**Background**
We sell arms, armour and a gun for a walking robot figure and now need the figure itself. It is a radio-controlled model robot on two legs, with a camera in its head, delivered as a bare frame. Owners drive it indoors on hard, level floors and fit the kit themselves. We plan 5,000 a year.

**Goals**
- Walk forwards and backwards, and steer either way, by radio. Forward speed at least 10 mm/s.
- Stay upright with one foot lifted, even if it stops there. The feet stand side by side and don't overlap.
- Turn the camera at least 35° to each side and the chest at least 12°.
- Carry the full kit of 200 g, including 60 g on each shoulder. An arm whose centre of mass lies 50 mm from the shoulder axis stays where it is posed by hand.
- Run for half an hour on a charge at 4.8 V and a mean 3 W. Charging needs no tools and no opening.
- Take no harm when someone holds a foot while it walks, or when it topples from standing with the kit on. Drops from a table are excluded.

**Constraints**
- Height 270 to 330 mm; bare frame at most 400 g with batteries.
- The arms push on round pegs, 8.4 mm across at the shoulder. Their common axis is 250 mm above the floor, and their tips are 123 mm apart.
- The chest armour fits four round bosses of 6 mm on the front. They stand 55 mm apart sideways and 24 mm apart in height, the lower pair 224 mm above the floor.
- Dry rooms only; no protection against water is needed.
- Processes and suppliers are open.

## Design

## What the walk demands

The loaded robot weighs about 550 g, or 5.4 N: an estimated 354 g of frame plus the 200 g kit. The leg centres are 61 mm apart and the feet don't overlap, so the weight has to move sideways before a foot can lift. The centre of mass is an estimated 131 mm up, and the inner edge of the standing sole is about 15 mm from the robot's middle. The body must therefore lean atan(15/131) = 6.5°. Three load cases follow: pushing into that lean, a foot held while the drive runs, and a fall.

## Decisions

**1. One motor strides both legs.** Servos at hip, knee, ankle pitch and ankle roll would be eight units, about 72 g at 9 g each. One 130-size motor and two heel motors weigh about 38 g. A crankshaft with its cranks half a turn apart also keeps the legs in step without control. The price is that the legs can't stride independently.

**2. The heels shift the weight.** Sliding the upper body would also work. But even if all 181 g of head, chest and pelvis could move, they would have to go 15 × 354/181 = 29 mm sideways. Instead each foot rolls about a fore-and-aft axis 8 mm above the sole and pushes off with a hard outer edge, 19.6 mm out from that axis. At 38° of roll, less 8° of lean, the ankle rises 19.6 sin 30° + 7.8 cos 30° − 8 = 8.6 mm. Over 61 mm that is 8° of lean, more than the 6.5° needed. The crank is braked meanwhile. Rubber pads lie along the inner edge of the sole, where the weight arrives.

**3. Leg linkage.** An eccentric of 4 mm throw runs in a fork on the thigh, 19.2 mm from the hip, and swings it asin(4/19.2) = 12° each way. A crank pin of 1.6 mm throw bends the knee through a rod, so the foot lifts as it swings. Two parallelograms with 20 mm short sides keep the ankle bracket level. With a 41 mm thigh and an 86 mm shin, the ankles stand 19.5 mm apart at changeover. That is one step.

**4. Spur gears with a slipping clutch.** Three stages of 33:10 and one of 46:10 give 165:1. The motor's 0.7 mN m becomes 0.7 × 165 × 0.9⁴ = 76 mN m; I count on 0.075 N m. A worm at about 35% efficiency would give 0.04, below the estimated 0.06 that the loaded walk needs. A held foot would otherwise break something, so a sprung dog disc with 30° flanks at 7 mm radius drives the crankshaft. At 23 N it holds 23 × tan 30° × 7 = 93 N mm before friction. With friction I expect 0.13 to 0.15 N m greased and 0.21 dry.

**5. Knee rod.** The dry slip torque puts 0.21/0.0016 = 131 N in the rod. Glass-filled nylon, moulded over a die-cast zinc fork, should buckle at about 280 N. Near dead centre the clutch passes more. Greased, that is within 20°, where 1.6 × (1 − cos 20°) = 0.1 mm of stroke is left for the rod to take up by springing. Dry, it is within 28°, where 0.2 mm is left; that is to be tested.

**6. Heel drive.** Half the loaded weight on the 19.6 mm lever asks 2.7 × 19.6 = 53 N mm; I allow 0.09 N m for the moment of push-off. A toothed clutch under a 24 N spring slips at an estimated 0.10 to 0.12 greased and 0.19 dry, below the 0.25 that the gearhead should bear. The bracket's journal takes landings, and the motor floats 0.2 mm above and below. A magnet and Hall sensor read the bracket itself, so a slip doesn't lose the angle.

**7. Waist and head.** The chest turns on a tapered post, 10 mm at its root, with a 1 mm fillet. A fall with the kit on puts an estimated 1.9 N m on it, the fillet raises the stress about 1.7 times, and ABS bears about 42 MPa. A 9 mm root would see 1.7 × 1,900/(π × 9³/32) = 45 MPa; at 10 mm it is 1.7 × 1,900/(π × 10³/32) = 33 MPa. The post tapers by 9° a side, so that the flange of its screw overlaps the waist bracket by 1.1 mm. A small gear motor drives a toothed sector, and another turns the camera directly behind a tinted visor.

**8. Batteries in the shins.** Two 2.4 V, 400 mAh packs keep weight low and leave the chest to the electronics. The power switch joins them in series. When it is off they are separate, and each charges through the plug in its own foot.

## Torque at each axis

| Axis | Needs | Has |
|---|---|---|
| Crank | 0.06 N m (estimate) | 0.075 running; clutch 0.13 or more |
| Heel roll | 0.04 standing, 0.09 pushing (estimates) | 0.045 running, about 0.096 × 0.045/0.03 = 0.14 stalled; clutch 0.10 or more |
| Waist | 4 N × 0.3 × 7 mm = 0.008 | 0.03 × 60/14 × 0.9 = 0.116 |
| Eye | a 3 g camera and pivot friction | 0.03 |

## Making 5,000 a year

- **Shells, cases, thighs, shins, feet:** injection-moulded ABS, generally with 1.6 mm walls and 1° of draft where deep. The long inside corners of the main shells have 0.8 mm fillets. The cases and chest shells part at their seams.
- **Compound gears, cranks, links, clutch hub:** moulded acetal, which runs dry on steel and ABS. Where the links turn on each other's studs, acetal meets acetal; the loads there are light. The output gear and heel dogs are PA6, so the acetal teeth that drive them rub on a different plastic.
- **Ankle brackets and knee rods:** PA6-GF30.
- **Knee forks and trim rods:** die-cast zinc, brass plated.
- **Crankshaft:** 4 mm free-cutting steel bar with milled flats, in turned brass bushes.
- **Springs, pads, visor:** coiled stainless wire, die-cut rubber, moulded polycarbonate.
- **Bought:** five motors, motor pinion, packs, camera, radio, switches, sensors, magnets, connectors, pins, clips, O-rings, ties and screws.

## Wiring

Each leg's loom runs up the back of the leg and is held by five cable ties, with a bow behind each joint. It is laid on from outside with its plugs fitted. The charge lead runs on the floor of the foot, below the moving bracket. All nine board plugs face backward, and no lead ends on the rear shell.

## Assembly and service

1. Load the motor, crankshaft group and gears into the gear case and close it. Add the switch case, cam, switch cover, cranks and waist deck.
2. Lay the pelvis on its side and build each leg on it from the inside out.
3. Build each ankle with its clutch and motor, lower it into the foot, slide in the roll pin and drive three screws. Pin the foot to the leg.
4. Fit the waist bracket and front shell, then the head, shoulder pegs and board. Plug in, and close the back.
5. Fit the packs, tie the looms, close the shin lids and store the heel angles.

An ankle lifts out with its motor after three screws and the roll pin.

## Check against the brief

- **Speed:** 19.5 mm in 1.74 s is 11.2 mm/s; met by calculation. The swing needs 281°/s of the crank's 288. A crank 10% slower still gives 10.8 mm/s.
- **Backwards:** to be tested. I expect 5 mm of foot clearance going ahead but only about 2 backing, and a hard, level floor can have higher edges. Either the foot must lift further when backing, by more lean or knee bend, or the buyer must agree to smooth floors, which is still to be asked.
- **Steering:** to be tested. Both feet roll 5° on to their hard edges, and half a crank turn should twist the robot about 23°.
- **Upright on one foot:** 8° of lean against 6.5° needed; to be tested with the kit. Nothing senses tilt, so a push can topple it. The feet stand 2 × (30.5 − 18.6) = 23.8 mm apart, so they don't overlap; met.
- **Camera and chest:** ±40° against 35° and ±15° against 12°; met.
- **Kit of 200 g:** the drives cover the estimated torques, but the heel clutch may slip at 0.10 N m where pushing off asks 0.09; to be tested. If it does, it needs a stronger spring, for which the dry 0.19 leaves room below 0.25.
- **Posed arms:** each needs 0.6 N × 50 mm = 0.03 N m. A squeezed O-ring should hold about 0.05; to be tested.
- **Half an hour:** 4.8 V × 0.4 Ah / 3 W = 38 minutes on rated capacity. At 0.63 A the packs give less, and 0.31 Ah is needed; open until their discharge curve at that current is checked.
- **Charging:** through the foot plugs, without tools or opening; met.
- **Held foot:** the clutches slip first, except near dead centre, where the knee rod must spring. Its bending stress there is to be worked out, and the clutch spring softened if it is too high; to be tested, above all dry and near dead centre.
- **Toppling:** to be tested with the kit on. By calculation the waist post sees 33 MPa at its fillet, where ABS bears about 42.
- **Height:** 297.8 mm, between 270 and 330; met.
- **Mass:** I planned 310 g, and the pieces now add up to an estimated 354 g, partly because of the heel drives. That is under 400 g; to be weighed.
- **Pegs and bosses:** the pegs are 8.4 mm across at the shoulder and measure 123.2 mm over their tips, 250 mm up. The bosses are 6.0 mm across, the lower pair 224 mm up. They stand 55.0 and 54.6 mm apart sideways and 23.8 mm in height, up to 0.4 mm short. Unless the buyer confirms that the armour's sockets allow this, they must move to 55 and 24 mm.
- **Dry rooms:** the gear case is closed but not sealed, which is enough here.
- **Volume:** every plastic piece that isn't bought is moulded, at most four alike per robot, or 20,000 a year from one mould; met.

design.py (build123d, millimetres) builds the pieces and their assembly, and ends with product, the parts list, where each made piece names the folder of its shop programs. Its other words: bodies: what moves as one, the first standing still; joins: how the copies of a body hold; joints: a tree, each at 0 in the pose drawn; stops: copies that meet at the end of a range; loops: pins that close a linkage; couples: gears, screws, belts and cables; followers: pushed along until they touch; springs: their two ends; cables: drawn only; order: each copy with the way it comes from, and how far; show: about six seconds of the product at work; yearly: how many are made in a year; spec: the ratings, loads, sizes and flows of such a product; drives: what moves each axis; tools: tool points with their payload; balances: it walks, flies, swims or balances. Part 1 of 4:

FILE: design.py
"""Radio-controlled walking model without its arms and armour: one motor swings two link-work legs, and one in each heel shifts the weight."""

import math

from build123d import *

# Left and right are the robot's own: its left is +x. It faces -y.

# Mouldings and their screws
WALL = 1.6
DRAFT = 1.0
FINE_DRAFT = 0.6  # posts, seats and bores
SHUT_DRAFT = 4  # where the halves of a mould shut on each other
CORNER_R = WALL / 2  # inside corners
GATE_SUNK = 0.5  # keeps a gate's vestige off what moves past it or lies on it
GATE_DIMPLE_D = 2.2
PILOT_D = 1.6  # for a 2 mm tapping screw
CLEAR_D = 2.2
MEDIUM_D = 2.4  # ISO 273, for screws that stand far apart
BOSS_D = 4.4
WELL_D = 4.4  # takes the screw's head
WELL_BOSS_D = 6.6
SPIGOT = (3.5, 1.2)  # round a screw, it locates one moulding on the next: diameter and height
SPIGOT_PLAY = (0.04, 0.5)  # where its seat locates, and where it leaves room for shrinkage
SPIGOT_BOSS_D = 5.6
PIN_D = 3  # steel pins at the leg pivots
PIN_RUN = 3.1
PIN_GRIP = 2.95  # for a knurled end
PIN_SLIP = 3.06  # for an ISO 2338 pin that is shut in at both ends
PILOT_DEPTH = 5.8
STUD_D = 4.6  # moulded pivots of the links
STUD_RUN = 4.7
EYE_D = 7.6

# Each leg's loom is laid on from outside with its plugs on, and tied at five anchors
CABLE_TIE = (1.8, 0.9)  # width and thickness of its band
ANCHOR = (2.8, 6)  # a square bar: side and length
ANCHOR_SLOT = (1.1, 2.2)
LOOM_T = 2  # under a tie
SHIN_ANCHORS = (-22, -55.5)
SHIN_ANCHOR_IN = 2.2  # from the seam, so that the ties clear the shin link
LINK_ANCHOR_Z = -26
LOOM_CLIP = (6, 1.1, 1.5, 3)  # on the shoulders of the pelvis: span, wall, mouth and width

# Leg linkage, seen from the side: (y, z) from each link's upper pivot
# The knee bends while its foot swings ahead. The heel motors first lean the body 8 to 11 degrees over the other foot, where 6.6 put the weight on its pads,
# so the swinging one passes 5 clear of the floor with the pins' play taken up, and 2 when the robot backs.
# Two steps of 19.5 to a turn, 11 mm/s.
LEG_X = 30.5
HIP = (6, 153.2)
THIGH = 41
SHIN = 86
ANKLE_Z = 27
ROLL_Z = 8
CRANK_FROM_HIP = (-18.5, 5)
CRANK_POSE = 324  # of the left eccentric, from +y: both feet are down
THROW = 4  # swings the thigh 12 degrees each way
ECCENTRIC_D = 12
FORK_ANGLE = 172.5  # of the slot in the thigh, from +y
KNEE_THROW = 1.6  # bends the knee from 0 to 25 degrees
KNEE_LEAD = -28
CRANK_PIN_D = 5
KNEE_ROD = 62
KNEE_LUG = (-15, -15.5)
LINK_BACK = 20  # the short side of both parallelograms
HEEL_SPRING = dict(wire=0.6, outer=6, active_coils=9, free_length=22)  # 50 to 95 N mm on the ankle: links and knee rod bear on one side of their play
HEEL_SPRING_AT = (11.5, -7.6, 6.4)  # behind the ankle, and its seats on bracket and shin

# Gear train, module 0.5: (33 / 10)^3 x 46 / 10 = 165 : 1
MODULE = 0.5
PINION_TEETH = 10
WHEEL_TEETH = 33
OUTPUT_TEETH = 46
SHIFT = 0.25
BACKLASH = 0.05  # off each tooth
WHEEL_W = 2
PINION_W = 3.4
GEAR_HUB = 0.3
GEAR_HUB_D = 5.6
GEAR_GATE_R = 4.6  # where the wheel has its dimple
GEAR_SHAFT_D = 2
GEAR_SHAFT_L = 10
GEAR_SHAFT_ROOM = 10.4  # for an ISO 2338 pin of 9.75 to 10.25
GEAR_SHAFT_IN = 2.1
GEAR_POST_D = 3.9
GEAR_X = (15.2, 12.4, 9.6)  # where the pinion of each compound gear begins
MOTOR_AT = (14.5, 157.2)
MOTOR_X = 11.3
MOTOR_PINION_X = (17.4, 20.5)
PINION_RELIEF = (7.4, 1)  # in the cover: diameter, and the room that it leaves for end play and stand-out
MOTOR_PINION_BORE = 1.95  # acetal: a light press, which spares the motor's encoder
LAST_GEAR_ANGLE = 62  # from the crankshaft
OUTPUT_X = (9.6, 11, 12.5, 13.1)  # rim, web, face, hub
OUTPUT_HUB_D = 7
DOGS = 6
DOG_CIRCLE = 7
DOG_H = 0.5
DOG_D = 3
DOG_FLANK = 30  # from the disc
DOG_DISC_D = 17.6
DOG_X = 9.4
DOG_TRAVEL = 0.6
CLUTCH_HUB_D = 9.8
SPRING_SEAT = (12.2, 3.5, 0.9)  # diameter, face and thickness
SPLINE = (7.6, 1.8)  # core, and width of its four ribs
CLUTCH_SPRING = dict(wire=1, outer=12.2, active_coils=2, free_length=13.2, fitted_length=DOG_X - SPRING_SEAT[1])  # 23 to 24 N: it slips at 0.13 to 0.15 N m greased, at 0.21 dry
CRANKSHAFT_D = 4
CRANKSHAFT_FLAT = 3.4
CRANKSHAFT_END = 21
CRANKSHAFT_CHAMFER = 0.3
FLAT_FROM = (3.5, -7)
CLIP_X = (2.9, 13.2, -6.4)  # DIN 6799 3.2
CLIP_T = 0.6
CLIP_D = 7
CLIP_GROOVE_D = 3.2
BUSH_D = 5.6
BUSH_L = 2
BUSH_BORE = 4.05
BUSH_CHAMFER = 0.2
BUSH_FLANGE = (6.6, 2.1)
CRANK_HUB_D = 7
CRANK_X = (14.2, 23.1, 26, 30.6)  # hub, eccentric, pin, end
CRANK_HUB_END = 22.3  # it stays clear of the fork
CRANK_CHAMFER = 0.4
CAM_R = 3
CAM_LIFT = 1.6  # the switch trips within 0.3 of half of it, which is 8 degrees of the crank
CAM_RAMP = 40  # degrees
CAM_W = 3.4
CAM_SLEEVE_D = 5.8

# Pelvis: (y, z), and x from the middle
CASE_FRONT = -20.5
CASE_BACK = 30
CASE_TOP = 188.8
CASE_BOTTOM = 142
CASE_SHOULDER = ((CASE_BACK, 174.3, 3), (14, CASE_TOP, 3))
CASE_OUTLINE = ((CASE_FRONT, CASE_TOP, 2), (CASE_FRONT, 147, 3), (-14, CASE_BOTTOM, 3), (25, CASE_BOTTOM, 3), (CASE_BACK, 146, 3), *CASE_SHOULDER)
CASE_CHIN = ((CASE_FRONT + 0.3, 155), (CASE_FRONT + 0.3, 147.3), (-14, 142.6), (-8, 142.6), (-8, 144.2), (-13.5, 144.2), (-18.6, 148.1), (-18.6, 155))
CASE_SPLIT = 13.3
CASE_SEAT_X = 16  # of the screws
JOURNAL_X = 20
MOTOR_STOP = (3, 5.6)  # diameter and offset of the posts behind the motor
CASE_X = 22.5
GEAR_FLOOR_X = 6.6
GEAR_STEP_X = 17
SWITCH_FLOOR_X = 10.5
SWITCH_STEP_X = 15.4
GAP_X = (-3.7, 0.8)  # between the two cases
BULGE_D = 27.6
BULGE_RIB = (1.6, 0.6, 180)  # width, height and degrees from +y
CLUTCH_POTS = ((19, 4.5), (15.8, GAP_X[1]))
CLUTCH_POT_WALL = 1.4
GUARD_TOP = 196.8
BOX_CORNER = (-5, 165.5, 148.8)  # the notch of the upper box round the crank
CASE_SCREWS = ((-6, 185.2), (17, 181.3))
GEAR_CASE_SCREW = (1, 145.6)
BAR_AT = (-22.3, 155)
TIE_AT = (-4, 147)
TIE_COLLAR = (9.6, 1.1)  # between the cases: diameter and wall
TIE_SEAT_X = -6.4
TIE_POST_X = -7.6  # where the two upper posts of the gear case meet the switch case
HIP_PLATE_SCREW = (-17, 176.5)
SWITCH_POT = (4.2, 166)  # back and top
SWITCH_BOSS = (3.6, 1.25, -0.8)  # diameter, pilot and tip, for 1.6 mm screws
HIP_PIN_X = 16
HIP_PIN_ROOM = 20.8  # for an ISO 2338 pin of 19.5 to 20.5
HIP_PLATE_X = (CASE_X, 26.3, 32.5)  # bridge, front wall, outside
HIP_PLATE_FRONT = -22
HIP_PLATE_BOTTOM = 143.6
HIP_PLATE_BACK = 30.5
HIP_PLATE_OUTLINE = ((HIP_PLATE_FRONT, 181.8, 1), (HIP_PLATE_FRONT, HIP_PLATE_BOTTOM, 1), (4, HIP_PLATE_BOTTOM, 4), (HIP_PLATE_BACK, 149, 3), (HIP_PLATE_BACK, 159.6, 1.5), (15.6, 159.6), (-1.5, 173.9, 2))
HIP_PLATE_ROOM = ((HIP_PLATE_FRONT + WALL, 179.6), (HIP_PLATE_FRONT + WALL, 135), (36, 135), (36, 158), (15, 158), (11, 161.2), (-2.5, 172.6))
HIP_SLOPE = (170.5, (0.3, 1, 1.62))  # where it begins on the front edge, and its normal
HIP_BRIDGE_Z = 166.5
HIP_TIE = (10.5, 2.6)  # inner end and height of the lower bar
HIP_TIE_BACK = (-20, -17.2)  # top and foot of its wedge, which the case backs
DECK_TOP = 193.3
DECK = (-24.5, 22.5, -18.7, 13)
DECK_SCREW_X = 17.5
DECK_SCREW_Y = (-14, 5)
DECK_SEAT = 190.6
DECK_PILOT_Z = CASE_TOP - 5.2
DECK_LUG_L = 7
HARNESS_AT = (-15.3, 0)
HARNESS_D = 3.8
HARNESS_SLIT = 2.2  # the leads are laid in from the edge, with their plugs on
FRONT_PLATE = (6.3, 172.2, 196.8, -23.8)  # half width, bottom, top, face
FRONT_LUG_Y = -21.7
FRONT_SCREW_Z = 187
FRONT_SCREW_BOSS = 1.4
FRONT_PEG_Z = 176.8
FRONT_PEG = (3.8, 1.2)  # a cross: span, and thickness of its arms
CONNECTOR_AT = (17.2, 171)  # it lies level, and the leg's plug pulls out backward into free air
CONNECTOR_SEAT = (24.4, 8)  # face and length
CONNECTOR_CHEEKS = (7.04, 1.2, 27.6)  # that hold its socket: gap, thickness and tip

# Waist inside
TORSO_Y = -3
POST_D = 10  # at its root, which takes the chest's weight when the robot falls over
POST_TAPER = 9  # keeps the bore's top well inside the flange of the pivot screw
POST_FILLET = 1
POST_PAD = (24, 12, 1.2)  # thickens the deck from below: diameters at root and tip, and height
POST_CORE = (4, 193)  # diameter and top
POST_PLAY = 0.2
POST_BOSS_D = 13.2
COLLAR_D = 14
PIVOT_PILOT = (2, 9)
WAIST_BOTTOM = 193.9
WAIST_TOP = 203.6
WAIST_PLAN = ((-7, -11.3), (15, -11.3, 2), (26, -5, 2), (26, 5, 2), (19, 11.3, 2), (-7, 11.3))
WAIST_LEDGE_X = -12
WAIST_SCREW = (8.3, 206.3)
WAIST_LUG_D = 4.6
WAIST_LUG_H = 0.4
WAIST_COLLAR_D = 6.2
SECTOR_TEETH = 60  # of a whole wheel
WAIST_PINION_TEETH = 14
SECTOR_HALF = 21
SECTOR_W = 5.9
SECTOR_INSIDE_D = 22
WAIST_PINION_W = 5.6
WAIST_TURN = 15
WAIST_STOP = (10, 17, 2.8)  # from and to its radius, and its thickness

# Chest: (x, z), and depth from the seam
CHEST_TOP = 259
CHEST_HALF = 31
CHEST_BOTTOM = 203.7
CHEST_OUTLINE = ((-CHEST_HALF, CHEST_TOP), (-30.5, 217), (-24, 211.7), (-14, 211.7), (-14, CHEST_BOTTOM), (28.5, CHEST_BOTTOM), (28.5, 214.5), (30.5, 217), (CHEST_HALF, CHEST_TOP))
CHEST_FRONT = ((CHEST_TOP, 10), (256.4, 15), (240, 19), (217, 14.5), (CHEST_BOTTOM, 14.5))
CHEST_REAR = ((CHEST_TOP, 8.5), (248.5, 21.5), (240, 23), (215.5, 22), (209.5, 14.5), (CHEST_BOTTOM, 14.5))
CHEST_FACET = (20.4, 214)
BACK_FACET = (19, (0.5, 1.2, 1))  # where the corners of the back begin to fall, and their normal
CHEST_NOTCH = (-23, -16, 14)  # for the harness: from, to, and depth in the rear shell
WAIST_WINDOW = (11.2, 11.4)
CHEST_FIN_X = (15.8, 17)
CHEST_SEAT = 2.7  # of the screws
BLOCK = (36.5, 13.6, 6.7)  # shoulder block: reach, height, half depth
PEG_Z = 250
PEG_D = 8.4
PEG_TIP = 61.6
PEG_TAIL_D = 5.6
PEG_CORE_D = 3.6
PEG_NOSE_R = 3.2
PEG_FLANGE = (9.8, 32.6, 34.8)
ARMOUR_BOSS_D = 6.2
UPPER_BOSS = (27.5, 247.8, 21.5)
LOWER_BOSS = (27.3, 224, 21)
TOP_SCREW = (27.7, 255)
PLATE_HALF = 20
PLATE_BOTTOM = 215.3
PLATE_BACK = 11.4
PLATE_RADIUS = 80
PLATE_CROWN = ((260, 14.2), (256.4, 19.1), (250, 21), (241, 22.9), (233, 22.9))  # height and depth along its middle
PLATE_BELLY = ((230.8, 21.2), (222, 19.7), (214, 18.2))
PLATE_KEEL = ((234, 9.4, 5.8, 23.1), (230.5, 7.4, 4.8, 23), (PLATE_BOTTOM, 5.2, 3.4, 19.9))  # height, half widths at foot and face, depth
PLATE_TONGUE = ((216, 5, 3.2, 19.8), (213, 4.2, 2.6, 18.6))  # the keel runs on below the plate
PLATE_NOTCHES = (248, 240.4)
NOTCH = (15.2, 2.8, 5.1, 0.5)  # inner end, its height there and at the edge, depth
SCOOP = ((12.4, 257.2, 26.3), 9)
COLLAR_CREASE = ((7, 257.4), (7, 254.4), (12.4, 251.4, 9), (PLATE_HALF + 1, 255.6), (PLATE_HALF + 1, 257.4))  # each scoop runs out to the edge above it
PLATE_HOLLOW = (15, 254.5, 2)  # half width, top, wall
PLATE_PEGS = ((244, 21, 16.2), (224, 18.8, 14))  # height, root and tip
PLATE_PEG_D = 2.4
BOARD = (48, 38, 1.2)
BOARD_Z = 235
BOARD_DEPTH = 7.2  # behind the seam, its parts toward the back
BOARD_HOLES = ((-9, -16), (9, -16), (-21, 15.5), (21, 15.5))
SWITCH_AT = (10.5, 8.6)  # on the board
SWITCH_PIN_HOLE = 1.6
# Sockets on the board: place, turn and height with the plug. Only the five motors have like plugs, and those have like pins
SOCKETS = {"battery": (20.6, -5.6, 90, 8), "walking motor": (10.5, -10.5, 0, 6.3), "phase switch": (14.8, -15.8, 0, 6.3), "radio": (20.8, 7, 90, 6.3), "camera": (-14, 8.2, 0, 6.3),
           "waist motor": (-20.8, -7.2, 270, 6.3), "eye motor": (-20.8, 3.2, 270, 6.3), "left heel motor": (-17, -15.8, 0, 6.3), "right heel motor": (0, -15.8, 0, 6.3)}
RADIO_AT = (-16, 234)
RADIO_PITCH = 19
RADIO_DEPTH = 8

# Head: half width, half length and set-back of its sections
HEAD_BOTTOM = 259.2
JAW = ((HEAD_BOTTOM, 17, 19.4, 0), (262, 18.5, 21.2, 0), (266, 19.2, 22.1, 0), (270, 19.5, 22.5, 0))
VISOR_SLOT = (273.5, 282)
CHEEK = (JAW[-1], (VISOR_SLOT[0], 19.4, 21, 0.9), (VISOR_SLOT[1], 19.1, 20.7, 0.5))
HEAD_ROOM = ((HEAD_BOTTOM + WALL, 15.9, 17.9, 0), (VISOR_SLOT[1], 16.8, 18.7, 0))
PILLAR = (54, 67, 100)  # degrees from the front: its two edges, and where the back wall begins
HELMET = (19.5, 21.7, 278)  # radius, half length, height of its middle
HELMET_BAND = (10.5, 0.3, 0.6)  # half width, height, width of its seams
VISOR = (15.7, 17.7, 284, 1.1)  # half width, half length, top, wall
VISOR_GATE_W = 3  # the groove in the back of the head that its gate slides down
MUZZLE_SEAT = 20.3
NOSE = (9.7, 22.6, 264.6, 4.7)  # half width, depth and height of its axis, radius
SNOUT_TIP = 33
SNOUT_Z = (257.7, 262.8)
SNOUT_FACE = (5.9, 5.2)  # half widths below and above
SNOUT_ROOT = (7.2, 5.4, 265.6)  # the same at the nose, and its top
SNOUT_RIM = 1.1
GRILLE = (3.6, 0.9, 1.4)  # half width and pitch of its slats, thickness
MUZZLE_PEG_X = 5
MUZZLE_PEG_D = 2
MUZZLE_PIN_TIP = 15
HELMET_TABS = (sum(PILLAR[:2]) / 2, 150)
NECK = (15.5, 6.8)
NECK_FLANGE_Z = (255.85, 257.25)
NECK_SCREW_X = 11.8
NECK_WINDOW = (6.3, 9.7, 3)  # passes the camera's plug: from, to, half length
FACE_SEAM = 0.3  # width and depth
BRIDGE = ((8.4, 270.1), (9.8, 271.9, 3), (15, VISOR_SLOT[0] + 0.2))  # the crease that sweeps from each cheek down to the nose
BRIDGE_SUNK = 0.4
HELMET_POST_D = 4
EYE_Z = 277.4
EYE_PAN = 40
EYE_STOP = (9.5, 54, 2.4)  # radius, degrees from the front and diameter of the posts that the eye finds its ends by
EYE_HUB_D = 7.4
EYE_PRESS = 0.02
CAMERA = 12

# Thigh, shin and ankle: across the leg from its middle, outward
THIGH_HALF = 7.7
THIGH_PLATE = 3
CHEEK_IN = 6  # inside of the thigh at the knee
HIP_CHEEK = (2.6, 5.6)
HIP_D = 14
KNEE_D = 14
KNEE_PIN_ROOM = 18.8  # for an ISO 2338 pin of 17.5 to 18.5
KNEE_BOSS = (11.6, 12.2)
FORK_REACH = 24.2
FORK_HALF = 9.1
FORK_ROOT = (14, 12)  # where its tines are widest
THIGH_BLOCK = (-24.2, -20.2, -30.5, -20)
THIGH_WING = ((0, -11), (-8, -14), (THIGH_BLOCK[0] + 1, THIGH_BLOCK[3]), (THIGH_BLOCK[0] + 1, THIGH_BLOCK[2]), (-13, THIGH_BLOCK[2]), (-5, -37), (0, -37))
THIGH_RIBS = (0.6, 3.4)  # from each end of the block
THIGH_RAIL = 5.6
THIGH_SEAM = 2.4
THIGH_WINDOW = (1.1, 1.8)  # half height and depth
THIGH_DOWEL = (1.6, 2, (-22.2, -21.9))  # diameter, length and place
INNER_PEGS = ((3.8, 3, -14.4, (-8, -20)), (3.2, 2.2, -12, (2, -30.5)))  # for the armour: diameters at root and tip, tip, place
OUTER_PEG = (3, 2.4, 10.6, (0, -15.5))
HIP_BOSS = (8.6, 8.3)
INNER_BOSS_OUT = -14.2
THIGH_SCREWS = ((-22.2, -25.3), (1, -25.7))
LINK_PLANE = (-4.2, -1.4)
LEVER_HALF = 1.2
BARREL_D = 3.4
BARREL_HALF = 2.7
BARREL_L = 24
PRONG_D = 2.7
PRONG_L = 8.5
PRONG_TAIL = (1.8, 12)  # moulded into the barrels
BARB = (2.6, 1, 3.5)  # three to a tail: span, thickness and pitch
ROD_HALF = 2.1
CROSS_BAR = (2.6, 6.2)
SHIN_HALF = 7.3
SHIN_CHEEK = (4.2, 5.8)
SHIN_NECK = 4.3
SHIN_TOP = -18.3
SHIN_BACK = 13.4
SHIN_FRONT = ((-17.5, SHIN_TOP), (-18.5, -23.3), (-18.5, -45), (-17.2, -46), (-17.2, -53), (-12, -59))
SHIN_RECESS = (-17.2, -35.2, -23.6, 5.7)  # round the seat: floor, bottom, top and half width
SHIN_STEM = ((-8.5, -58), (-4.4, -SHIN), (4.4, -SHIN), (7.4, -75), (7.4, -58))
SHIN_STEM_ROOM = ((-6, -59.4), (-3.4, -81), (4, -81), (5.8, -75), (5.8, -59.4))
SHIN_EAR = ((-18.3, SHIN_TOP - 1), (-18.3, -12.2, 2), (7, -12.2, 2), (7.7, SHIN_TOP - 1))
SHIN_KNUCKLE = ((-4.4, 0), (-7.6, -10), (-7.6, -18), (6.4, -18), (6.4, -12), (4.4, 0))
KNUCKLE_D = 9
SHIN_SEAT = (-20, -31.2, -26.2, 3.3)  # for the knee armour: face, bottom, top and half width
SHIN_FIN = (-17, -15.6, -42, -24, 11)
SHIN_RIDGES = (-48.4, -51)
ANKLE_D = 9.6
LEAD_NOTCH = (2.2, -48.5, 3.5)  # in the back wall, open to the hatch: width, height and floor
FOOT_CONNECTOR_AT = (-38.5, 3.2)  # on the back of the shin: height, and inward from the seam
SHIN_SCREWS = (((3, -16.4), SHIN_HALF), ((3.4, -65), SHIN_NECK - 0.4))
PACK = (21.4, 30.8, 10.8)  # two 2/3 AAA cells with their tabs, fuse and sleeve
PACK_PLAY = 0.4  # at each end
PACK_AT = (-4.4, -37.2)
PACK_PLUG_AT = (6.9, -33)  # upright behind the pack
HATCH_Y = -1.8
HATCH = (13.6, -21.5, -55.7, 2.7)  # half width, top, bottom and corners of the opening for the pack and its plug
HATCH_SCREW_Z = -17.8
HATCH_EAR = 1.2
HATCH_HOOK = (5, 1.4)  # half width, and how far it reaches behind the wall
COVER_AT = (HATCH_Y, -34.4)
COVER_D = 11.6
COVER_OUT = 12.6
COVER_BARREL = (3.2, 22.5)  # half width, length
COVER_PEG = (2.4, 12)  # diameter, pitch
SIDE_ROD_AT = (HATCH_Y, -69.4)
SIDE_ROD_OUT = 10.4
SIDE_EYE = (4.6, 8.5)
SIDE_ROD = (2, 13.2)  # it ends below the hatch
SIDE_ROD_PEG = 2.6
KNEE_TRIM = (26, 27)  # the short brass link under the inner knee boss: its length, and its lean from the shin
KNEE_BARREL = (4.2, 6.1, 16, 9.8)  # diameter; from the knee, its two ends and its peg
UPRIGHT = (4.5, 6.5)
ANKLE_WEBS = ((-10, -7.8), (2.5, 4.7))  # the heel's clutch lies between them
UPRIGHT_STEP = -9.4  # it clears the heel cap
UPRIGHT_FOOT = (-19, -19.6)  # at the toe, and where it meets the floor of the tray as a stop
UPRIGHT_OUTLINE = ((-21.5, UPRIGHT_FOOT[0]), (-16.6, 0.5, 2), (-4, 6, 4), (5, 6, 4), (24.3, 3.4, 3), (24.6, -3.6, 3), (16, UPRIGHT_STEP), (ANKLE_WEBS[1][1], UPRIGHT_STEP),
                   (ANKLE_WEBS[1][1], UPRIGHT_FOOT[1]), (ANKLE_WEBS[0][0], UPRIGHT_FOOT[1]), (ANKLE_WEBS[0][0], UPRIGHT_FOOT[0]))
ROLL_BOSS = (5.8, -10.5)  # diameter and face
ROLL_JOURNAL = (6.96, 11)  # diameter and end
ROLL_LUG = (5.8, 4.1)  # width and length
ROLL_PIN = (18, 0.7)  # length and back end: a slip fit, and 2.5 stand out to draw it by
ROLL_KEEPER = (-19.6, 6.4)  # place and seat of the screw whose head keeps it in
KEEPER_TIP = ROLL_KEEPER[1] - 6  # its boss runs on under the sole, above the skid
ROLL_RANGE = (-12, 40)  # outer edge down; the bracket meets the tray at 43
ANKLE_WEB_HOLE = (2.4, -7)
ANKLE_CAP = (7.2, 7.6)
ANKLE_CAP_NECK = (5.5, 2.6)
ANKLE_PIN_L = 22
HEEL_PIN_L = 18

# Clutch and angle sensor of each heel: y from the ankle
HEEL_HUB = (8.2, 0.9, 5, 9)  # diameter and face of its flange, diameter and end of its sleeve
HEEL_TEETH = (6, 2.1, 3.9, 1.8, 40)  # count, inner and outer radius, width, and flank from the disc
HEEL_DOG = (2, 7.5, 5.4)  # thickness, height of its key and diameter of its sleeve
HEEL_DOG_TRAVEL = 0.7
HEEL_DOG_Y = HEEL_HUB[1] - HEEL_DOG[0]
# 24 N: it slips at 0.10 to 0.12 N m greased and at 0.19 dry. Walking asks 0.09 at most, and the gearhead bears 0.25.
HEEL_CLUTCH_SPRING = dict(wire=0.9, outer=7.6, active_coils=3, free_length=10.5, fitted_length=round(HEEL_DOG_Y - ANKLE_WEBS[0][1], 1))
MAGNET = (10, 7, 2)  # bonded in a jig with its poles level and north to the robot's left, so that the sensor above it stays on one flank of its field
HALL = (4, 3.15, 1.5)  # TO-92 flat
HALL_Y = 5.1

# Foot: x outward and y from the ankle
PAD_T = 1
FLOOR_TOP = 3
TOE_Y = -62.5
TRAY_Y = (-56, 9)
TRAY_HALF = 13.8
TRAY_INSIDE = 12.3
FOOT_PLAN = ((-13.6, TOE_Y, 2), (14.4, TOE_Y, 2), (15.6, -45), (19.8, -1), (16.4, 16), (12.4, 30), (9.5, 42, 2), (-18.6, 42, 1), (-18.6, 12), (-14.6, -45))
TRAY_WALL = ((TRAY_Y[0], 9.5), (-30, 10.5), (-6, 17), (TRAY_Y[1], 17))  # y and height; the inner one stays low, and the bracket leans over it
FOOT_WING = ((TRAY_HALF - 1, -47), (15.2, -45), (19.4, -1), (16, 16), (12, 30), (10.6, 29.6), (14.6, 15.6), (17.9, -1), (14.8, -33), (TRAY_HALF - 1, -33))
INNER_WING = ((1 - TRAY_HALF, -40), (-14.6, -40), (-17.5, 0), (-15.2, 24), (-13.9, 23.8), (-16.2, 0), (-14.8, -19), (1 - TRAY_HALF, -19))
INNER_WING_TOP = 4.8
TOE_SLOT = (1.4, 12, -59.6, -58.2)
TOE_LIP_TOP = 6.5
TOE_CATCH_TOP = 8.8
FOOT_STOP = (7.5, -41, 8.5)  # inner end, y and height
FOOT_RIBS = (-24, -27, -30)
FOOT_HOLE = (2, -43.5)
PAD = (26, 25, 3)
SKID = ((16, -22), (17.6, -22), (19.6, -1), (17.4, 10), (15.8, 10), (17.8, -1))  # the hard edge that the foot pushes off with and turns on
SKID_Z = 0.2
PAD_AT = ((-0.9, -40), (-5.2, 26.5))  # along the inner edge, where the weight comes on
HEEL_MOTOR_Y = 12  # its face
HEEL_MOTOR_FLOAT = 0.2  # above and below it, so that landings go through the journal
HEEL_BOX = (7, 41.4, 1.4)  # round the motor: front, back and wall
HEEL_CHAMFER = 1.2  # the bracket swings over these corners
HEEL_SCREW = (11.4, 15.5)
LEAD_WAY_TOP = 5.3  # the charge lead runs on the floor of the tray, under the heel cap's lug and through the wall
LEAD_SLIT = (0, 2.1, 3.3)  # in that wall: y of the tunnel's end, and of the slit that it is laid in by
HEEL_EAR = (8.8, 29, 36, 16.5)  # half width, front, back and top
HEEL_LEAD = (-3.4, 2.2)  # place and width of the notch for the motor's leads
HEEL_ANCHOR = (38.6, 19, 21.4)  # front of its bar, height of the tie, and top
PLUG_W = 5.8
PLUG_SEAT = (14, -16)  # on the outer wall of the right foot
PLUG_PARK = (-30, 7.5)  # y and top of the rib that the left plug is wedged behind for walking

# Bought units
WALK_D, WALK_FLATS, WALK_BODY, WALK_CAP, WALK_TABS = 20.1, 15.1, 25, 5, 3  # 130-size motor
WALK_SHAFT, WALK_SHAFT_L, WALK_BOSS, WALK_BOSS_H = 2, 9, 6.1, 1.6
WALK_ENCODER, WALK_BACK = 7, 30.6  # diameter of its magnet, and the length with it
MICRO_W, MICRO_H, MICRO_GEARS, MICRO_CAN, MICRO_BACK = 12, 10, 9, 15, 32  # N20 gear motor with encoder
MICRO_SHAFT, MICRO_FLAT, MICRO_SHAFT_L, MICRO_BOSS, MICRO_APART = 3, 2.5, 10, 4, 9
MICRO_PLATE = 1.5  # what its M1.6 screws pass through
MICRO_TABS = (4, 3)  # of one without an encoder: offset and length
PHASE_L, PHASE_H, PHASE_T, PHASE_BELOW, PHASE_PITCH, PHASE_HOLE, PHASE_PX, PHASE_PD = 12.8, 6.5, 5.8, 1.5, 6.5, 2, -1.5, 1.6  # long-stroke microswitch
PHASE_FREE, PHASE_STROKE = 7.2, 2.1
PHASE_TX, PHASE_TERM_W, PHASE_TERM_L, PHASE_TERM_T = [-5.08, 0, 5.08], 1.2, 3, 0.5
SLIDE_L = 12.7  # body length along the travel
SLIDE_W = 11.4  # body width
SLIDE_H = 6.4  # body height, along the lever
SLIDE_TURN = 0  # 0: lever up from the board, 90: lever level with the board
SLIDE_MID = SLIDE_H / 2  # height of the body's middle above the board
SLIDE_LEVER = 10  # how far the lever stands out
SLIDE_LEVER_X = 4  # lever size along the travel
SLIDE_LEVER_Y = 3  # lever size across
SLIDE_TRAVEL = 4  # travel from one position to the next
SLIDE_WAYS = 2  # positions
SLIDE_PINS = [[x, y] for y in (2.4, -2.4) for x in (-4.7, 0, 4.7)]  # pins' places on the board, x and y
SLIDE_PEGS = []  # x of the frame's solder legs, if it has them
SLIDE_PIN = 1.2  # pin width


# ---------------------------------------------------------------- places worked out from the sizes

def polar(radius, angle):
    return Vector(radius, 0).rotate(Axis.Z, angle)


def bearing(way):
    return math.degrees(math.atan2(way.Y, way.X))


def meeting(a, from_a, b, from_b, hand):
    """Where two links that turn about a and b meet."""
    span = (b - a).length
    return a + polar(from_a, bearing(b - a) + hand * math.degrees(math.acos((from_a**2 + span**2 - from_b**2) / (2 * from_a * span))))


def leg_pose(crank):
    """Angles and pivots of a leg whose eccentric stands at that angle."""
    thigh = (bearing(CRANK + polar(THROW, crank) - Vector(HIP)) - FORK_ANGLE + 180) % 360 - 180
    knee, pin = Vector(HIP) + polar(THIGH, thigh - 90), CRANK + polar(KNEE_THROW, crank + KNEE_LEAD)
    lug = meeting(knee, Vector(KNEE_LUG).length, pin, KNEE_ROD, 1)
    shin = bearing(lug - knee) - bearing(Vector(KNEE_LUG))
    return dict(crank=crank, thigh=thigh, shin=shin, rod=bearing(lug - pin) + 90, hip=Vector(HIP), knee=knee, pin=pin, lug=lug, ankle=knee + polar(SHIN, shin - 90))


def meshed(at, teeth, turned, other, other_teeth):
    """The angle at which the other gear meshes with the one that is turned so far."""
    line = bearing(other - at)
    return line + 180 + 180 / other_teeth - (turned - line) * teeth / other_teeth


SIDES = (1, -1)
BACK = Vector(LINK_BACK, 0)
CRANK = Vector(HIP) + Vector(CRANK_FROM_HIP)
POSE = {1: leg_pose(CRANK_POSE), -1: leg_pose(CRANK_POSE + 180)}
STAGE = MODULE * (PINION_TEETH + WHEEL_TEETH) / 2
FIRST_GEAR = Vector(MOTOR_AT) + Vector(0, STAGE)
LAST_GEAR = CRANK + polar(MODULE * (PINION_TEETH + OUTPUT_TEETH) / 2, LAST_GEAR_ANGLE)
GEARS = (FIRST_GEAR, meeting(LAST_GEAR, STAGE, FIRST_GEAR, STAGE, 1), LAST_GEAR)
GEAR_L = PINION_W + WHEEL_W + GEAR_HUB
WAIST_MOTOR_X = MODULE * (SECTOR_TEETH + WAIST_PINION_TEETH) / 2
PHASE_AT = CRANK + Vector(CAM_R + PHASE_FREE - 0.1, PHASE_PX)
PHASE_SCREWS = [PHASE_AT + Vector(0, side * PHASE_PITCH / 2) for side in SIDES]
HIP_STUD = Vector(HIP) + BACK
NECK_CABLE_X = sum(NECK_WINDOW[:2]) / 2
HEEL_LIP = (HEEL_ANCHOR[1] + ANCHOR_SLOT[1] / 2, HEEL_ANCHOR[0] + ANCHOR[0] + 1)  # underside and tip
SHOULDER = [Vector(corner[:2]) for corner in CASE_SHOULDER]
LOOM_CLIP_PLACE = Pos((SHOULDER[0] + SHOULDER[1]) / 2) * Rot(0, 0, bearing(SHOULDER[0] - SHOULDER[1]))
HEEL_TOP = ROLL_Z + MICRO_H / 2 + HEEL_MOTOR_FLOAT + HEEL_BOX[2]
KNEE_TRIM_AT = polar(KNEE_TRIM[0], -90 - KNEE_TRIM[1])
FRONT_VIEW, SIDE_VIEW = Plane.XZ, Plane.YZ


# ---------------------------------------------------------------- outlines and features

def outline(*corners):
    """A polygon; a third number rounds that corner."""
    with BuildSketch() as shape:
        Polygon(*[tuple(c)[:2] for c in corners], align=None)
        for x, y, radius in [c for c in map(tuple, corners) if len(c) > 2 and c[2]]:
            fillet(shape.vertices().sort_by_distance((x, y, 0))[0], radius)
    return shape.sketch


def block(x0, x1, y0, y1, radius=0):
    return outline((x0, y0, radius), (x1, y0, radius), (x1, y1, radius), (x0, y1, radius))


def cross(span, thick):
    return block(-span / 2, span / 2, -thick / 2, thick / 2) + block(-thick / 2, thick / 2, -span / 2, span / 2)


def discs(d, *places):
    with BuildSketch() as shape:
        with Locations(*(places or [(0, 0)])):
            Circle(d / 2)
    return shape.sketch


def oval(wide, long):
    with BuildSketch() as shape:
        Ellipse(long, wide, rotation=90)
    return shape.sketch


def strap(a, a_d, b, b_d):
    """Two round ends and their tangents."""
    a, b = Vector(a), Vector(b)
    way, lean = bearing(b - a), math.degrees(math.acos((a_d - b_d) / 2 / (b - a).length))
    with BuildSketch() as shape:
        with BuildLine():
            first = ThreePointArc(*[a + polar(a_d / 2, way + t) for t in (lean, 180, -lean)])
            second = ThreePointArc(*[b + polar(b_d / 2, way + t) for t in (-lean, 0, lean)])
            Line(first @ 1, second @ 0)
            Line(second @ 1, first @ 0)
        make_face()
    return shape.sketch


def inset(sketch, wall):
    with BuildSketch() as shape:
        add(sketch)
        offset(amount=-wall, kind=Kind.INTERSECTION)
    return shape.sketch


def flatted(d, over_flat):
    """A D section, its flat toward +y."""
    return discs(d) & block(-d, d, -d, over_flat - d / 2)


def motor_section(grown):
    return discs(WALK_D + 2 * grown) & block(-WALK_D, WALK_D, -WALK_FLATS / 2 - grown, WALK_FLATS / 2 + grown)


def teeth(count, shift=0.0):
    """An involute gear of 20 degrees, one tooth on +x."""
    pitch, pressure = MODULE * count / 2, math.radians(20)
    base, root, tip = pitch * math.cos(pressure), pitch + MODULE * (shift - 1.25), pitch + MODULE * min(shift + 1, 1.15)
    thick = MODULE * (math.pi / 2 + 2 * shift * math.tan(pressure)) - BACKLASH
    flank = (max(base, root), (max(base, root) + tip) / 2, tip)

    def spot(tooth, radius, hand):
        roll = math.acos(min(base / radius, 1))
        half = thick / 2 / pitch + math.tan(pressure) - pressure - math.tan(roll) + roll
        return polar(radius, tooth * 360 / count + hand * math.degrees(half))

    with BuildSketch() as shape:
        with BuildLine():
            for k in range(count):
                for hand in SIDES:
                    ThreePointArc(*[spot(k, r, hand) for r in flank])
                    if root < base:
                        Line(spot(k, root, hand), spot(k, base, hand))
                Line(spot(k, tip, -1), spot(k, tip, 1))
                Line(spot(k, root, 1), spot(k + 1, root, -1))
        make_face()
    return shape.sketch


def extruded(sketch, start, end, taper=DRAFT, mode=Mode.ADD, on=Plane.XY):
    """Extrudes from start to end along the normal of that plane, narrowing by the taper."""
    solids = extrude(Pos(0, 0, start) * sketch, end - start, dir=(0, 0, 1), clean=False, mode=Mode.PRIVATE).solids()
    if taper:
        neutral = Plane((0, 0, start), z_dir=(0, 0, end - start))
        solids = [s.draft([f for f in s.faces() if f.bounding_box().size.Z > 1e-4], neutral, taper) for s in solids]
    add([on * s for s in solids], mode=mode)


def pocket(sketch, mouth, floor, taper=DRAFT, on=Plane.XY):
    extruded(sketch, mouth, floor, taper, Mode.SUBTRACT, on)


def rounded_pocket(sketch, mouth, floor, taper=DRAFT):
    """With a fillet in every inside corner."""
    with BuildSketch() as plan:
        add(inset(sketch, 1.5 * CORNER_R))
        offset(amount=1.5 * CORNER_R)
    with BuildPart() as hollow:
        extruded(plan.sketch, mouth, floor, taper)
        fillet(hollow.faces().sort_by(Axis.Z)[-1 if floor > mouth else 0].edges(), CORNER_R)
    add(hollow.part, mode=Mode.SUBTRACT)


def posts(d, root, tip, *places):
    """Round bosses, d across at the tip."""
    extruded(discs(d, *places), tip, root, -FINE_DRAFT)


def cone(root_d, tip_d, root, tip, *places):
    extruded(discs(root_d, *places), root, tip, math.degrees(math.atan((root_d - tip_d) / 2 / abs(tip - root))))


def holes(d, start, end, *places, on=Plane.XY):
    pocket(discs(d, *places), start, end, 0, on)


def cored(d, mouth, floor, *places, on=Plane.XY):
    """Holes with draft, d across at their narrow end."""
    pocket(discs(d, *places), floor, mouth, -FINE_DRAFT, on)


def lead_in(d, mouth, inward, *places, size=0.3):
    """Chamfers the mouth of a bore that runs toward inward (1 or -1)."""
    pocket(discs(d + 2 * size, *places), mouth, mouth + inward * (size + 0.1), 45)


def spigots(face, way, *places):
    """On the boss that a screw goes into; way is 1 or -1."""
    extruded(discs(SPIGOT[0], *places), face, face + way * SPIGOT[1], 0)


def spigot_seat(face, way, at, toward=None):
    """Round, or a slot that points toward the round one and only keeps the piece from turning."""
    close, wide = SPIGOT_PLAY
    with BuildSketch() as seat:
        with Locations(at):
            if toward:
                SlotOverall(SPIGOT[0] + wide, SPIGOT[0] + close, rotation=bearing(Vector(toward) - Vector(at)))
            else:
                Circle((SPIGOT[0] + close) / 2)
    pocket(seat.sketch, face, face + way * (SPIGOT[1] + 0.1), 0)
    pocket(inset(seat.sketch, -0.3), face, face + way * 0.4, 45)  # lead-in


def spigot_reliefs(face, way, *places):
    holes(SPIGOT[0] + SPIGOT_PLAY[1], face, face + way * (SPIGOT[1] + 0.1), *places)


def spigot_seats(face, way, first, second, *others):
    """A round seat and a slot locate the piece; the other spigots stand clear."""
    spigot_seat(face, way, first)
    spigot_seat(face, way, second, first)
    if others:
        spigot_reliefs(face, way, *others)


def stud(d, root, tip, *places):
    """With a chamfer at its tip."""
    neck = tip - math.copysign(0.4, tip - root)
    extruded(discs(d, *places), root, neck, 0)
    extruded(discs(d, *places), neck, tip, 45)


def anchor(face, z, start, way):
    """A bar behind a slot for a cable tie, on a face that looks back; way is 1 or -1."""
    (bar, long), (gap, wide) = ANCHOR, ANCHOR_SLOT
    extruded(block(face - 1.5, face + gap + bar, z - long / 2, z + long / 2, 0.5), start, start + way * bar, 0)
    pocket(block(face, face + gap, z - wide / 2, z + wide / 2), start, start + way * bar, 0)


def lofted(rows, ruled=True, mode=Mode.ADD):
    """Through ellipses: height, half width, half length, set-back."""
    loft([Pos(0, back, z) * oval(wide, long).face() for z, wide, long, back in rows], ruled=ruled, mode=mode)


def other_hand(part, about=Plane.XY):
    with BuildPart() as twin:
        add(part)
        mirror(about=about, mode=Mode.REPLACE)
    return twin.part


# ---------------------------------------------------------------- pelvis (X = y, Y = z, Z = x)

def case_outline():
    return outline(*CASE_OUTLINE)


def box_outline():
    notch_y, notch_z, bottom = BOX_CORNER
    return outline((CASE_FRONT, CASE_TOP, 2), (CASE_FRONT, notch_z, 2), (notch_y, notch_z, 1), (notch_y, bottom, 2), (CASE_BACK, bottom, 2), *CASE_SHOULDER)


def guard():
    return block(CASE_FRONT, CASE_FRONT + WALL, CASE_TOP - 3, GUARD_TOP)


def bulge_rib():
    wide, high, angle = BULGE_RIB
    return Pos(CRANK) * Rot(0, 0, angle) * block(BULGE_D / 2 - 1, BULGE_D / 2 + high, -wide / 2, wide / 2)


def make_gear_case():
    """The inner half: motor cradle, gear posts and the stepped pot of the clutch."""
    floor, motor = GEAR_FLOOR_X + WALL, Pos(*MOTOR_AT)
    with BuildPart() as case:
        for shape in (case_outline(), discs(BULGE_D, CRANK), bulge_rib(), guard()):
            extruded(shape, CASE_SPLIT, GEAR_FLOOR_X)
        for d, end in CLUTCH_POTS:
            extruded(discs(d, CRANK), floor, end)
        extruded(outline(*CASE_CHIN), floor, -GAP_X[0], 0)
        extruded(discs(TIE_COLLAR[0], TIE_AT) - discs(TIE_COLLAR[0] - 2 * TIE_COLLAR[1], TIE_AT), GEAR_FLOOR_X, GAP_X[0] + 0.3, FINE_DRAFT)
        for shape in (case_outline(), discs(BULGE_D, CRANK)):
            rounded_pocket(inset(shape, WALL), CASE_SPLIT, floor)
        for d, end in CLUTCH_POTS:
            pocket(discs(d - 2 * CLUTCH_POT_WALL, CRANK), floor, end + CLUTCH_POT_WALL, FINE_DRAFT)
        extruded(motor * motor_section(0.1 + WALL), CASE_SPLIT, GEAR_FLOOR_X + 0.2, -FINE_DRAFT)
        for at, x in zip(GEARS, GEAR_X):
            posts(GEAR_POST_D, floor, x - 0.1, at)
            holes(GEAR_SHAFT_D + 0.03, x, x - GEAR_SHAFT_IN, at)
        posts(BOSS_D, floor, CASE_SPLIT, *CASE_SCREWS, GEAR_CASE_SCREW)
        spigots(CASE_SPLIT, 1, *CASE_SCREWS, GEAR_CASE_SCREW)
        for tip, places in ((GAP_X[0], [TIE_AT]), (TIE_POST_X, CASE_SCREWS)):  # three posts carry the switch case, and two of them hold the bushes in line
            posts(BOSS_D + 0.4, GEAR_FLOOR_X, tip, *places)
            spigots(tip, -1, *places)
            cored(PILOT_D, tip - SPIGOT[1], tip + 4, *places)
        extruded(motor * motor_section(0.1), MOTOR_X, GEAR_FLOOR_X - 1, -FINE_DRAFT, Mode.SUBTRACT)  # takes a 130-size can
        holes(WALK_BOSS + 0.1, MOTOR_X, CASE_SPLIT, MOTOR_AT)
        cored(PILOT_D, CASE_SPLIT + SPIGOT[1], GEAR_FLOOR_X + 1, *CASE_SCREWS, GEAR_CASE_SCREW)
        holes(BUSH_D - 0.06, GAP_X[1], floor, CRANK)
        lead_in(BUSH_D - 0.06, GAP_X[1], 1, CRANK, size=0.2)
    return case.part


def loom_clip():
    """A finger that the leads are pushed under."""
    span, wall, mouth, _ = LOOM_CLIP
    half, top = span / 2, LOOM_T + wall
    return outline((half + wall, -0.5), (half + wall, top, 1), (-half - wall, top, 0.5), (-half - wall, mouth + 0.4), (-half - 0.4, mouth), (-half, LOOM_T), (half, LOOM_T), (half, -0.5))

def case_cover(step, screws, bulge):
    """What both outer halves have: the upper box, the crank's journal, the hip's socket and the link's stud."""
    floor = CASE_X - WALL
    lower = [case_outline(), *bulge]
    for shape in lower:
        extruded(shape, CASE_SPLIT, step)
    extruded(box_outline(), CASE_SPLIT, CASE_X)
    extruded(LOOM_CLIP_PLACE * loom_clip(), CASE_SPLIT, CASE_SPLIT + LOOM_CLIP[3], 0)
    if step - WALL > CASE_SPLIT + 1:
        for shape in lower:
            rounded_pocket(inset(shape, WALL), CASE_SPLIT, step - WALL)
    rounded_pocket(inset(box_outline(), WALL), CASE_SPLIT, floor)
    posts(CRANK_HUB_D + 2 * WALL + 0.2, step, JOURNAL_X, CRANK)
    posts(PIN_D + 2 * WALL, floor, HIP_PIN_X - 1, HIP)
    posts(WELL_BOSS_D, floor, CASE_SPLIT, *CASE_SCREWS)
    posts(BOSS_D, floor, 17.4, HIP_PLATE_SCREW)
    extruded(discs(WELL_BOSS_D + 0.2, BAR_AT), CASE_SPLIT if BAR_AT in screws else step, CASE_X - 0.2, FINE_DRAFT)
    posts(WELL_BOSS_D, CASE_X, LEG_X + LINK_PLANE[0] - 0.2, HIP_STUD)
    stud(STUD_D, CASE_X, LEG_X + LINK_PLANE[1] + 0.2, HIP_STUD)
    extruded(strap(FIRST_GEAR, BOSS_D, FIRST_GEAR + Vector(0, CONNECTOR_SEAT[1]), BOSS_D), CASE_X, CONNECTOR_SEAT[0])
    gap, thick, tip = CONNECTOR_CHEEKS
    for side in SIDES:
        extruded(Pos(FIRST_GEAR.X, CONNECTOR_AT[1] + side * (gap + thick) / 2) * block(-BOSS_D / 2 - 0.2, BOSS_D / 2 + 0.2, -thick / 2, thick / 2), CASE_X, tip, 0)
    for y in DECK_SCREW_Y:
        extruded(block(y - BOSS_D / 2, y + BOSS_D / 2, DECK_PILOT_Z - 1.2, CASE_TOP - 1), floor, DECK_SCREW_X - BOSS_D / 2, FINE_DRAFT)
        holes(PILOT_D, -CASE_TOP, -DECK_PILOT_Z, (y, DECK_SCREW_X), on=Plane.XZ)
    if GEAR_CASE_SCREW in screws:
        posts(WELL_BOSS_D, step - 0.1, CASE_SPLIT, GEAR_CASE_SCREW)
    pocket(discs(WELL_D, *screws), CASE_SEAT_X, CASE_X, -FINE_DRAFT)
    holes(MEDIUM_D, CASE_SPLIT, CASE_X, *screws)
    spigot_seats(CASE_SPLIT, 1, *screws)
    cored(CRANK_HUB_D + 0.12, CASE_X, CASE_SPLIT, CRANK)
    lead_in(CRANK_HUB_D + 0.2, JOURNAL_X, -1, CRANK)
    cored(PIN_SLIP - 0.02, CASE_X, HIP_PIN_X, HIP)
    lead_in(PIN_RUN, CASE_X, -1, HIP)
    cored(PILOT_D, CASE_X, 17, HIP_PLATE_SCREW)
    cored(PILOT_D, LEG_X, CASE_X + 0.5, HIP_STUD)


def make_gear_cover():
    with BuildPart() as cover:
        case_cover(GEAR_STEP_X, (CASE_SCREWS[0], GEAR_CASE_SCREW, CASE_SCREWS[1]), [discs(BULGE_D, CRANK)])
        extruded(guard(), CASE_SPLIT, CASE_X)
        extruded(bulge_rib(), CASE_SPLIT, GEAR_STEP_X)
        pocket(discs(WELL_D, BAR_AT), CASE_X, GEAR_STEP_X)
        holes(PINION_RELIEF[0], CASE_X - WALL, MOTOR_PINION_X[1] + PINION_RELIEF[1], MOTOR_AT)
        for at, x in zip(GEARS, GEAR_X):
            if x + GEAR_L < CASE_X - WALL - 0.5:
                posts(GEAR_POST_D, CASE_X - WALL, x + GEAR_L + 0.1, at)
            else:
                holes(GEAR_HUB_D + 0.4, x + GEAR_L - 1, x + GEAR_L + 0.1, at)
                pocket(discs(2 * GEAR_GATE_R + GATE_DIMPLE_D, at) - discs(2 * GEAR_GATE_R - GATE_DIMPLE_D, at), CASE_X - WALL, CASE_X - WALL + GATE_SUNK, 20)  # the gate runs round in it
            holes(GEAR_SHAFT_D + 0.04, x + GEAR_L, x - GEAR_SHAFT_IN + GEAR_SHAFT_ROOM, at)
            lead_in(GEAR_SHAFT_D + 0.04, x + GEAR_L + 0.1, 1, at, size=0.2)
    return cover.part


def make_switch_cover():
    with BuildPart() as cover:
        case_cover(SWITCH_STEP_X, (BAR_AT, *CASE_SCREWS[::-1]), [])
        posts(MOTOR_STOP[0], CASE_X - WALL, WALK_BODY - MOTOR_X + 0.1, *[(MOTOR_AT[0], MOTOR_AT[1] + side * MOTOR_STOP[1]) for side in SIDES])  # hold the motor in
        pocket(Pos(*MOTOR_AT) * motor_section(-0.3), CASE_SPLIT, WALK_BODY - MOTOR_X + 0.1, 0)  # clears its end cap
        pocket(block(HARNESS_AT[1] - 1.8, HARNESS_AT[1] + 1.8, CASE_TOP - 3, CASE_TOP + 1), CASE_SPLIT, 2 - HARNESS_AT[0])  # way for the harness
    return other_hand(cover.part)


def make_switch_case():
    """The inner half on the robot's right: it carries the motor's tail and the phase switch."""
    (back, top), (boss_d, pilot, boss_tip) = SWITCH_POT, SWITCH_BOSS
    pot = outline((CASE_FRONT + 0.2, top, 2), (CASE_FRONT + 0.2, 147.1, 3), (-13.9, CASE_BOTTOM + 0.2, 3), (back, CASE_BOTTOM + 0.2, 2), (back, top, 2))
    floor = GAP_X[0] - WALL
    with BuildPart() as case:
        extruded(case_outline(), -CASE_SPLIT, -SWITCH_FLOOR_X)
        extruded(pot, -SWITCH_FLOOR_X, GAP_X[0])
        pocket(inset(pot, WALL), -CASE_SPLIT, floor)
        extruded(discs(WELL_BOSS_D, BAR_AT), -CASE_SPLIT, GAP_X[0], FINE_DRAFT)
        posts(SPIGOT_BOSS_D + SPIGOT_PLAY[1], -SWITCH_FLOOR_X, TIE_POST_X, *CASE_SCREWS)
        posts(SPIGOT_BOSS_D, floor, TIE_SEAT_X, TIE_AT)
        spigots(-CASE_SPLIT, -1, *CASE_SCREWS, BAR_AT)
        posts(boss_d, GAP_X[0], boss_tip, *PHASE_SCREWS)
        cored(pilot, floor, boss_tip, *PHASE_SCREWS)
        pocket(Pos(*MOTOR_AT) * motor_section(0.15), -CASE_SPLIT, -SWITCH_FLOOR_X, 0)
        cored(PILOT_D, GAP_X[0], -CASE_SPLIT - SPIGOT[1], *CASE_SCREWS, BAR_AT)
        holes(CLEAR_D, TIE_SEAT_X, GAP_X[0], TIE_AT)
        spigot_seat(GAP_X[0], -1, TIE_AT)
        spigot_seat(TIE_POST_X, -1, CASE_SCREWS[1], TIE_AT)
        spigot_reliefs(TIE_POST_X, -1, CASE_SCREWS[0])
        holes(BUSH_D - 0.06, floor, GAP_X[0], CRANK)
        lead_in(BUSH_D - 0.06, GAP_X[0], -1, CRANK, size=0.2)
    return case.part


def hip_slope(sunk):
    """The face by which the side plate climbs to the pelvis; it also falls toward the back."""
    way = Vector(HIP_SLOPE[1]).normalized()
    return Plane(Vector(HIP_PLATE_FRONT, HIP_SLOPE[0], HIP_PLATE_X[2]) - way * sunk, z_dir=way)


def make_left_hip_plate():
    bridge, wall, out = HIP_PLATE_X
    front, bottom, floor = HIP_PLATE_FRONT, HIP_PLATE_BOTTOM, out - WALL
    with BuildPart() as room:
        extruded(outline(*HIP_PLATE_ROOM), bridge - 1, floor)
        split(bisect_by=hip_slope(WALL), keep=Keep.BOTTOM)
        pocket(discs(WELL_BOSS_D, HIP_PLATE_SCREW), bridge - 1, floor, -FINE_DRAFT)
    with BuildPart() as plate:
        extruded(outline(*HIP_PLATE_OUTLINE), bridge, out)
        split(bisect_by=hip_slope(0), keep=Keep.BOTTOM)
        add(room.part, mode=Mode.SUBTRACT)
        pocket(block(front - 1, front + 3, bottom + HIP_TIE[1], HIP_BRIDGE_Z), bridge, wall)  # the fork swings here
        extruded(block(front, front + WALL, bottom + 0.2, bottom + HIP_TIE[1]), bridge, HIP_TIE[0], FINE_DRAFT)
        extruded(outline((front + 1, bottom + 0.4), (HIP_TIE_BACK[1], bottom + 0.4), (HIP_TIE_BACK[0], bottom + HIP_TIE[1] - 0.2), (front + 1, bottom + HIP_TIE[1] - 0.2)), floor, HIP_TIE[0] + 0.2, FINE_DRAFT)
        posts(7, floor, LEG_X - THIGH_HALF + THIGH_PLATE + 0.2, HIP)
        posts(WELL_BOSS_D, floor, LEG_X + LINK_PLANE[1] + 0.2, HIP_STUD)
        anchor(HIP_PLATE_BACK, HIP[1], out, -1)
        pocket(discs(WELL_D, HIP_PLATE_SCREW), bridge + WALL, out, -FINE_DRAFT)
        holes(CLEAR_D, bridge, out, HIP_PLATE_SCREW, HIP_STUD)
        holes(PIN_SLIP, bridge, out, HIP)
        lead_in(PIN_SLIP, LEG_X - THIGH_HALF + THIGH_PLATE + 0.2, 1, HIP)
    return plate.part


def make_right_hip_plate():
    return other_hand(make_left_hip_plate())


def make_waist_deck():
    x0, x1, y0, y1 = DECK
    plan = outline((x0, y0, 8), (x1, y0, 2), (x1, y1, 3), (x0, y1, 8))
    screws = [(side * DECK_SCREW_X, y) for side in SIDES for y in DECK_SCREW_Y]
    axis, under, lug = (0, TORSO_Y), DECK_TOP - 1.8, block(-BOSS_D / 2, BOSS_D / 2, FRONT_LUG_Y, FRONT_LUG_Y + DECK_LUG_L)
    sector = (teeth(SECTOR_TEETH) & outline((0, 0), polar(20, -SECTOR_HALF), polar(20, SECTOR_HALF))) - discs(SECTOR_INSIDE_D)
    with BuildPart() as deck:
        extruded(plan, CASE_TOP, DECK_TOP)
        pocket(inset(plan, WALL), CASE_TOP, under)
        posts(WELL_BOSS_D, DECK_TOP - 1, CASE_TOP, *screws)
        extruded(lug, CASE_TOP, DECK_TOP - 0.5)
        extruded(lug, CASE_TOP, FRONT_SCREW_Z - 2.4)
        extruded(discs(COLLAR_D, axis), DECK_TOP, WAIST_BOTTOM, 0)  # thrust collar
        extruded(discs(POST_D, axis), WAIST_BOTTOM, WAIST_TOP + 0.2, POST_TAPER)
        fillet(deck.edges().filter_by(Plane.XY).sort_by_distance((POST_D / 2, TORSO_Y, WAIST_BOTTOM))[0], POST_FILLET)
        cone(*POST_PAD[:2], under, under - POST_PAD[2], axis)
        cored(POST_CORE[0], CASE_TOP, POST_CORE[1], axis)
        extruded(Pos(*axis) * sector, DECK_TOP, DECK_TOP + SECTOR_W, FINE_DRAFT)
        cored(PIVOT_PILOT[0], WAIST_TOP + 1, WAIST_TOP - PIVOT_PILOT[1], axis)
        cored(WELL_D, DECK_TOP, DECK_SEAT, *screws)
        holes(CLEAR_D, CASE_TOP, DECK_TOP, *screws)
        holes(HARNESS_D, CASE_TOP, DECK_TOP, HARNESS_AT)
        pocket(Pos(*HARNESS_AT) * block(x0, 0, 0.4 - HARNESS_SLIT, 0.4), DECK_TOP, CASE_TOP)
        holes(PILOT_D, -FRONT_LUG_Y, -FRONT_LUG_Y - PILOT_DEPTH, (0, FRONT_SCREW_Z), on=FRONT_VIEW)
    return deck.part


def make_front_plate():
    """X = x, Y = z, Z forward from its back."""
    half, bottom, top, face = FRONT_PLATE
    thick, screw, peg = FRONT_LUG_Y - face, (0, FRONT_SCREW_Z), Pos(0, FRONT_PEG_Z)
    with BuildPart() as plate:
        extruded(block(-half, half, bottom, top, 0.8), 0, thick, 3)
        chamfer(plate.edges().group_by(Axis.Z)[-1], 0.4)
        for side in SIDES:
            extruded(block(side * (BOSS_D / 2 + 0.1), side * (BOSS_D / 2 + 1.3), FRONT_SCREW_Z - 2, FRONT_SCREW_Z + 5), 0, -2.5, 0)  # grip the deck's lug
        posts(BOSS_D, thick, thick + FRONT_SCREW_BOSS, screw)
        extruded(peg * cross(*FRONT_PEG), thick, thick + FRONT_PEG[0])
        holes(CLEAR_D, 0, thick + 2, screw)
    return plate.part


# ---------------------------------------------------------------- walking drive

def make_compound_gear():
    with BuildPart() as gear:
        extruded(teeth(PINION_TEETH, SHIFT), 0, PINION_W, 0)
        extruded(teeth(WHEEL_TEETH, -SHIFT), PINION_W, PINION_W + WHEEL_W, 0)
        extruded(discs(GEAR_HUB_D), PINION_W, GEAR_L, 0)
        holes(GEAR_SHAFT_D + 0.12, 0, GEAR_L)
        lead_in(GEAR_SHAFT_D + 0.12, 0, 1, size=0.2)
        pocket(discs(GATE_DIMPLE_D, (GEAR_GATE_R, 0)), PINION_W + WHEEL_W, PINION_W + WHEEL_W - GATE_SUNK, 20)
    return gear.part


def dog_places():
    return [polar(DOG_CIRCLE, k * 360 / DOGS) for k in range(DOGS)]
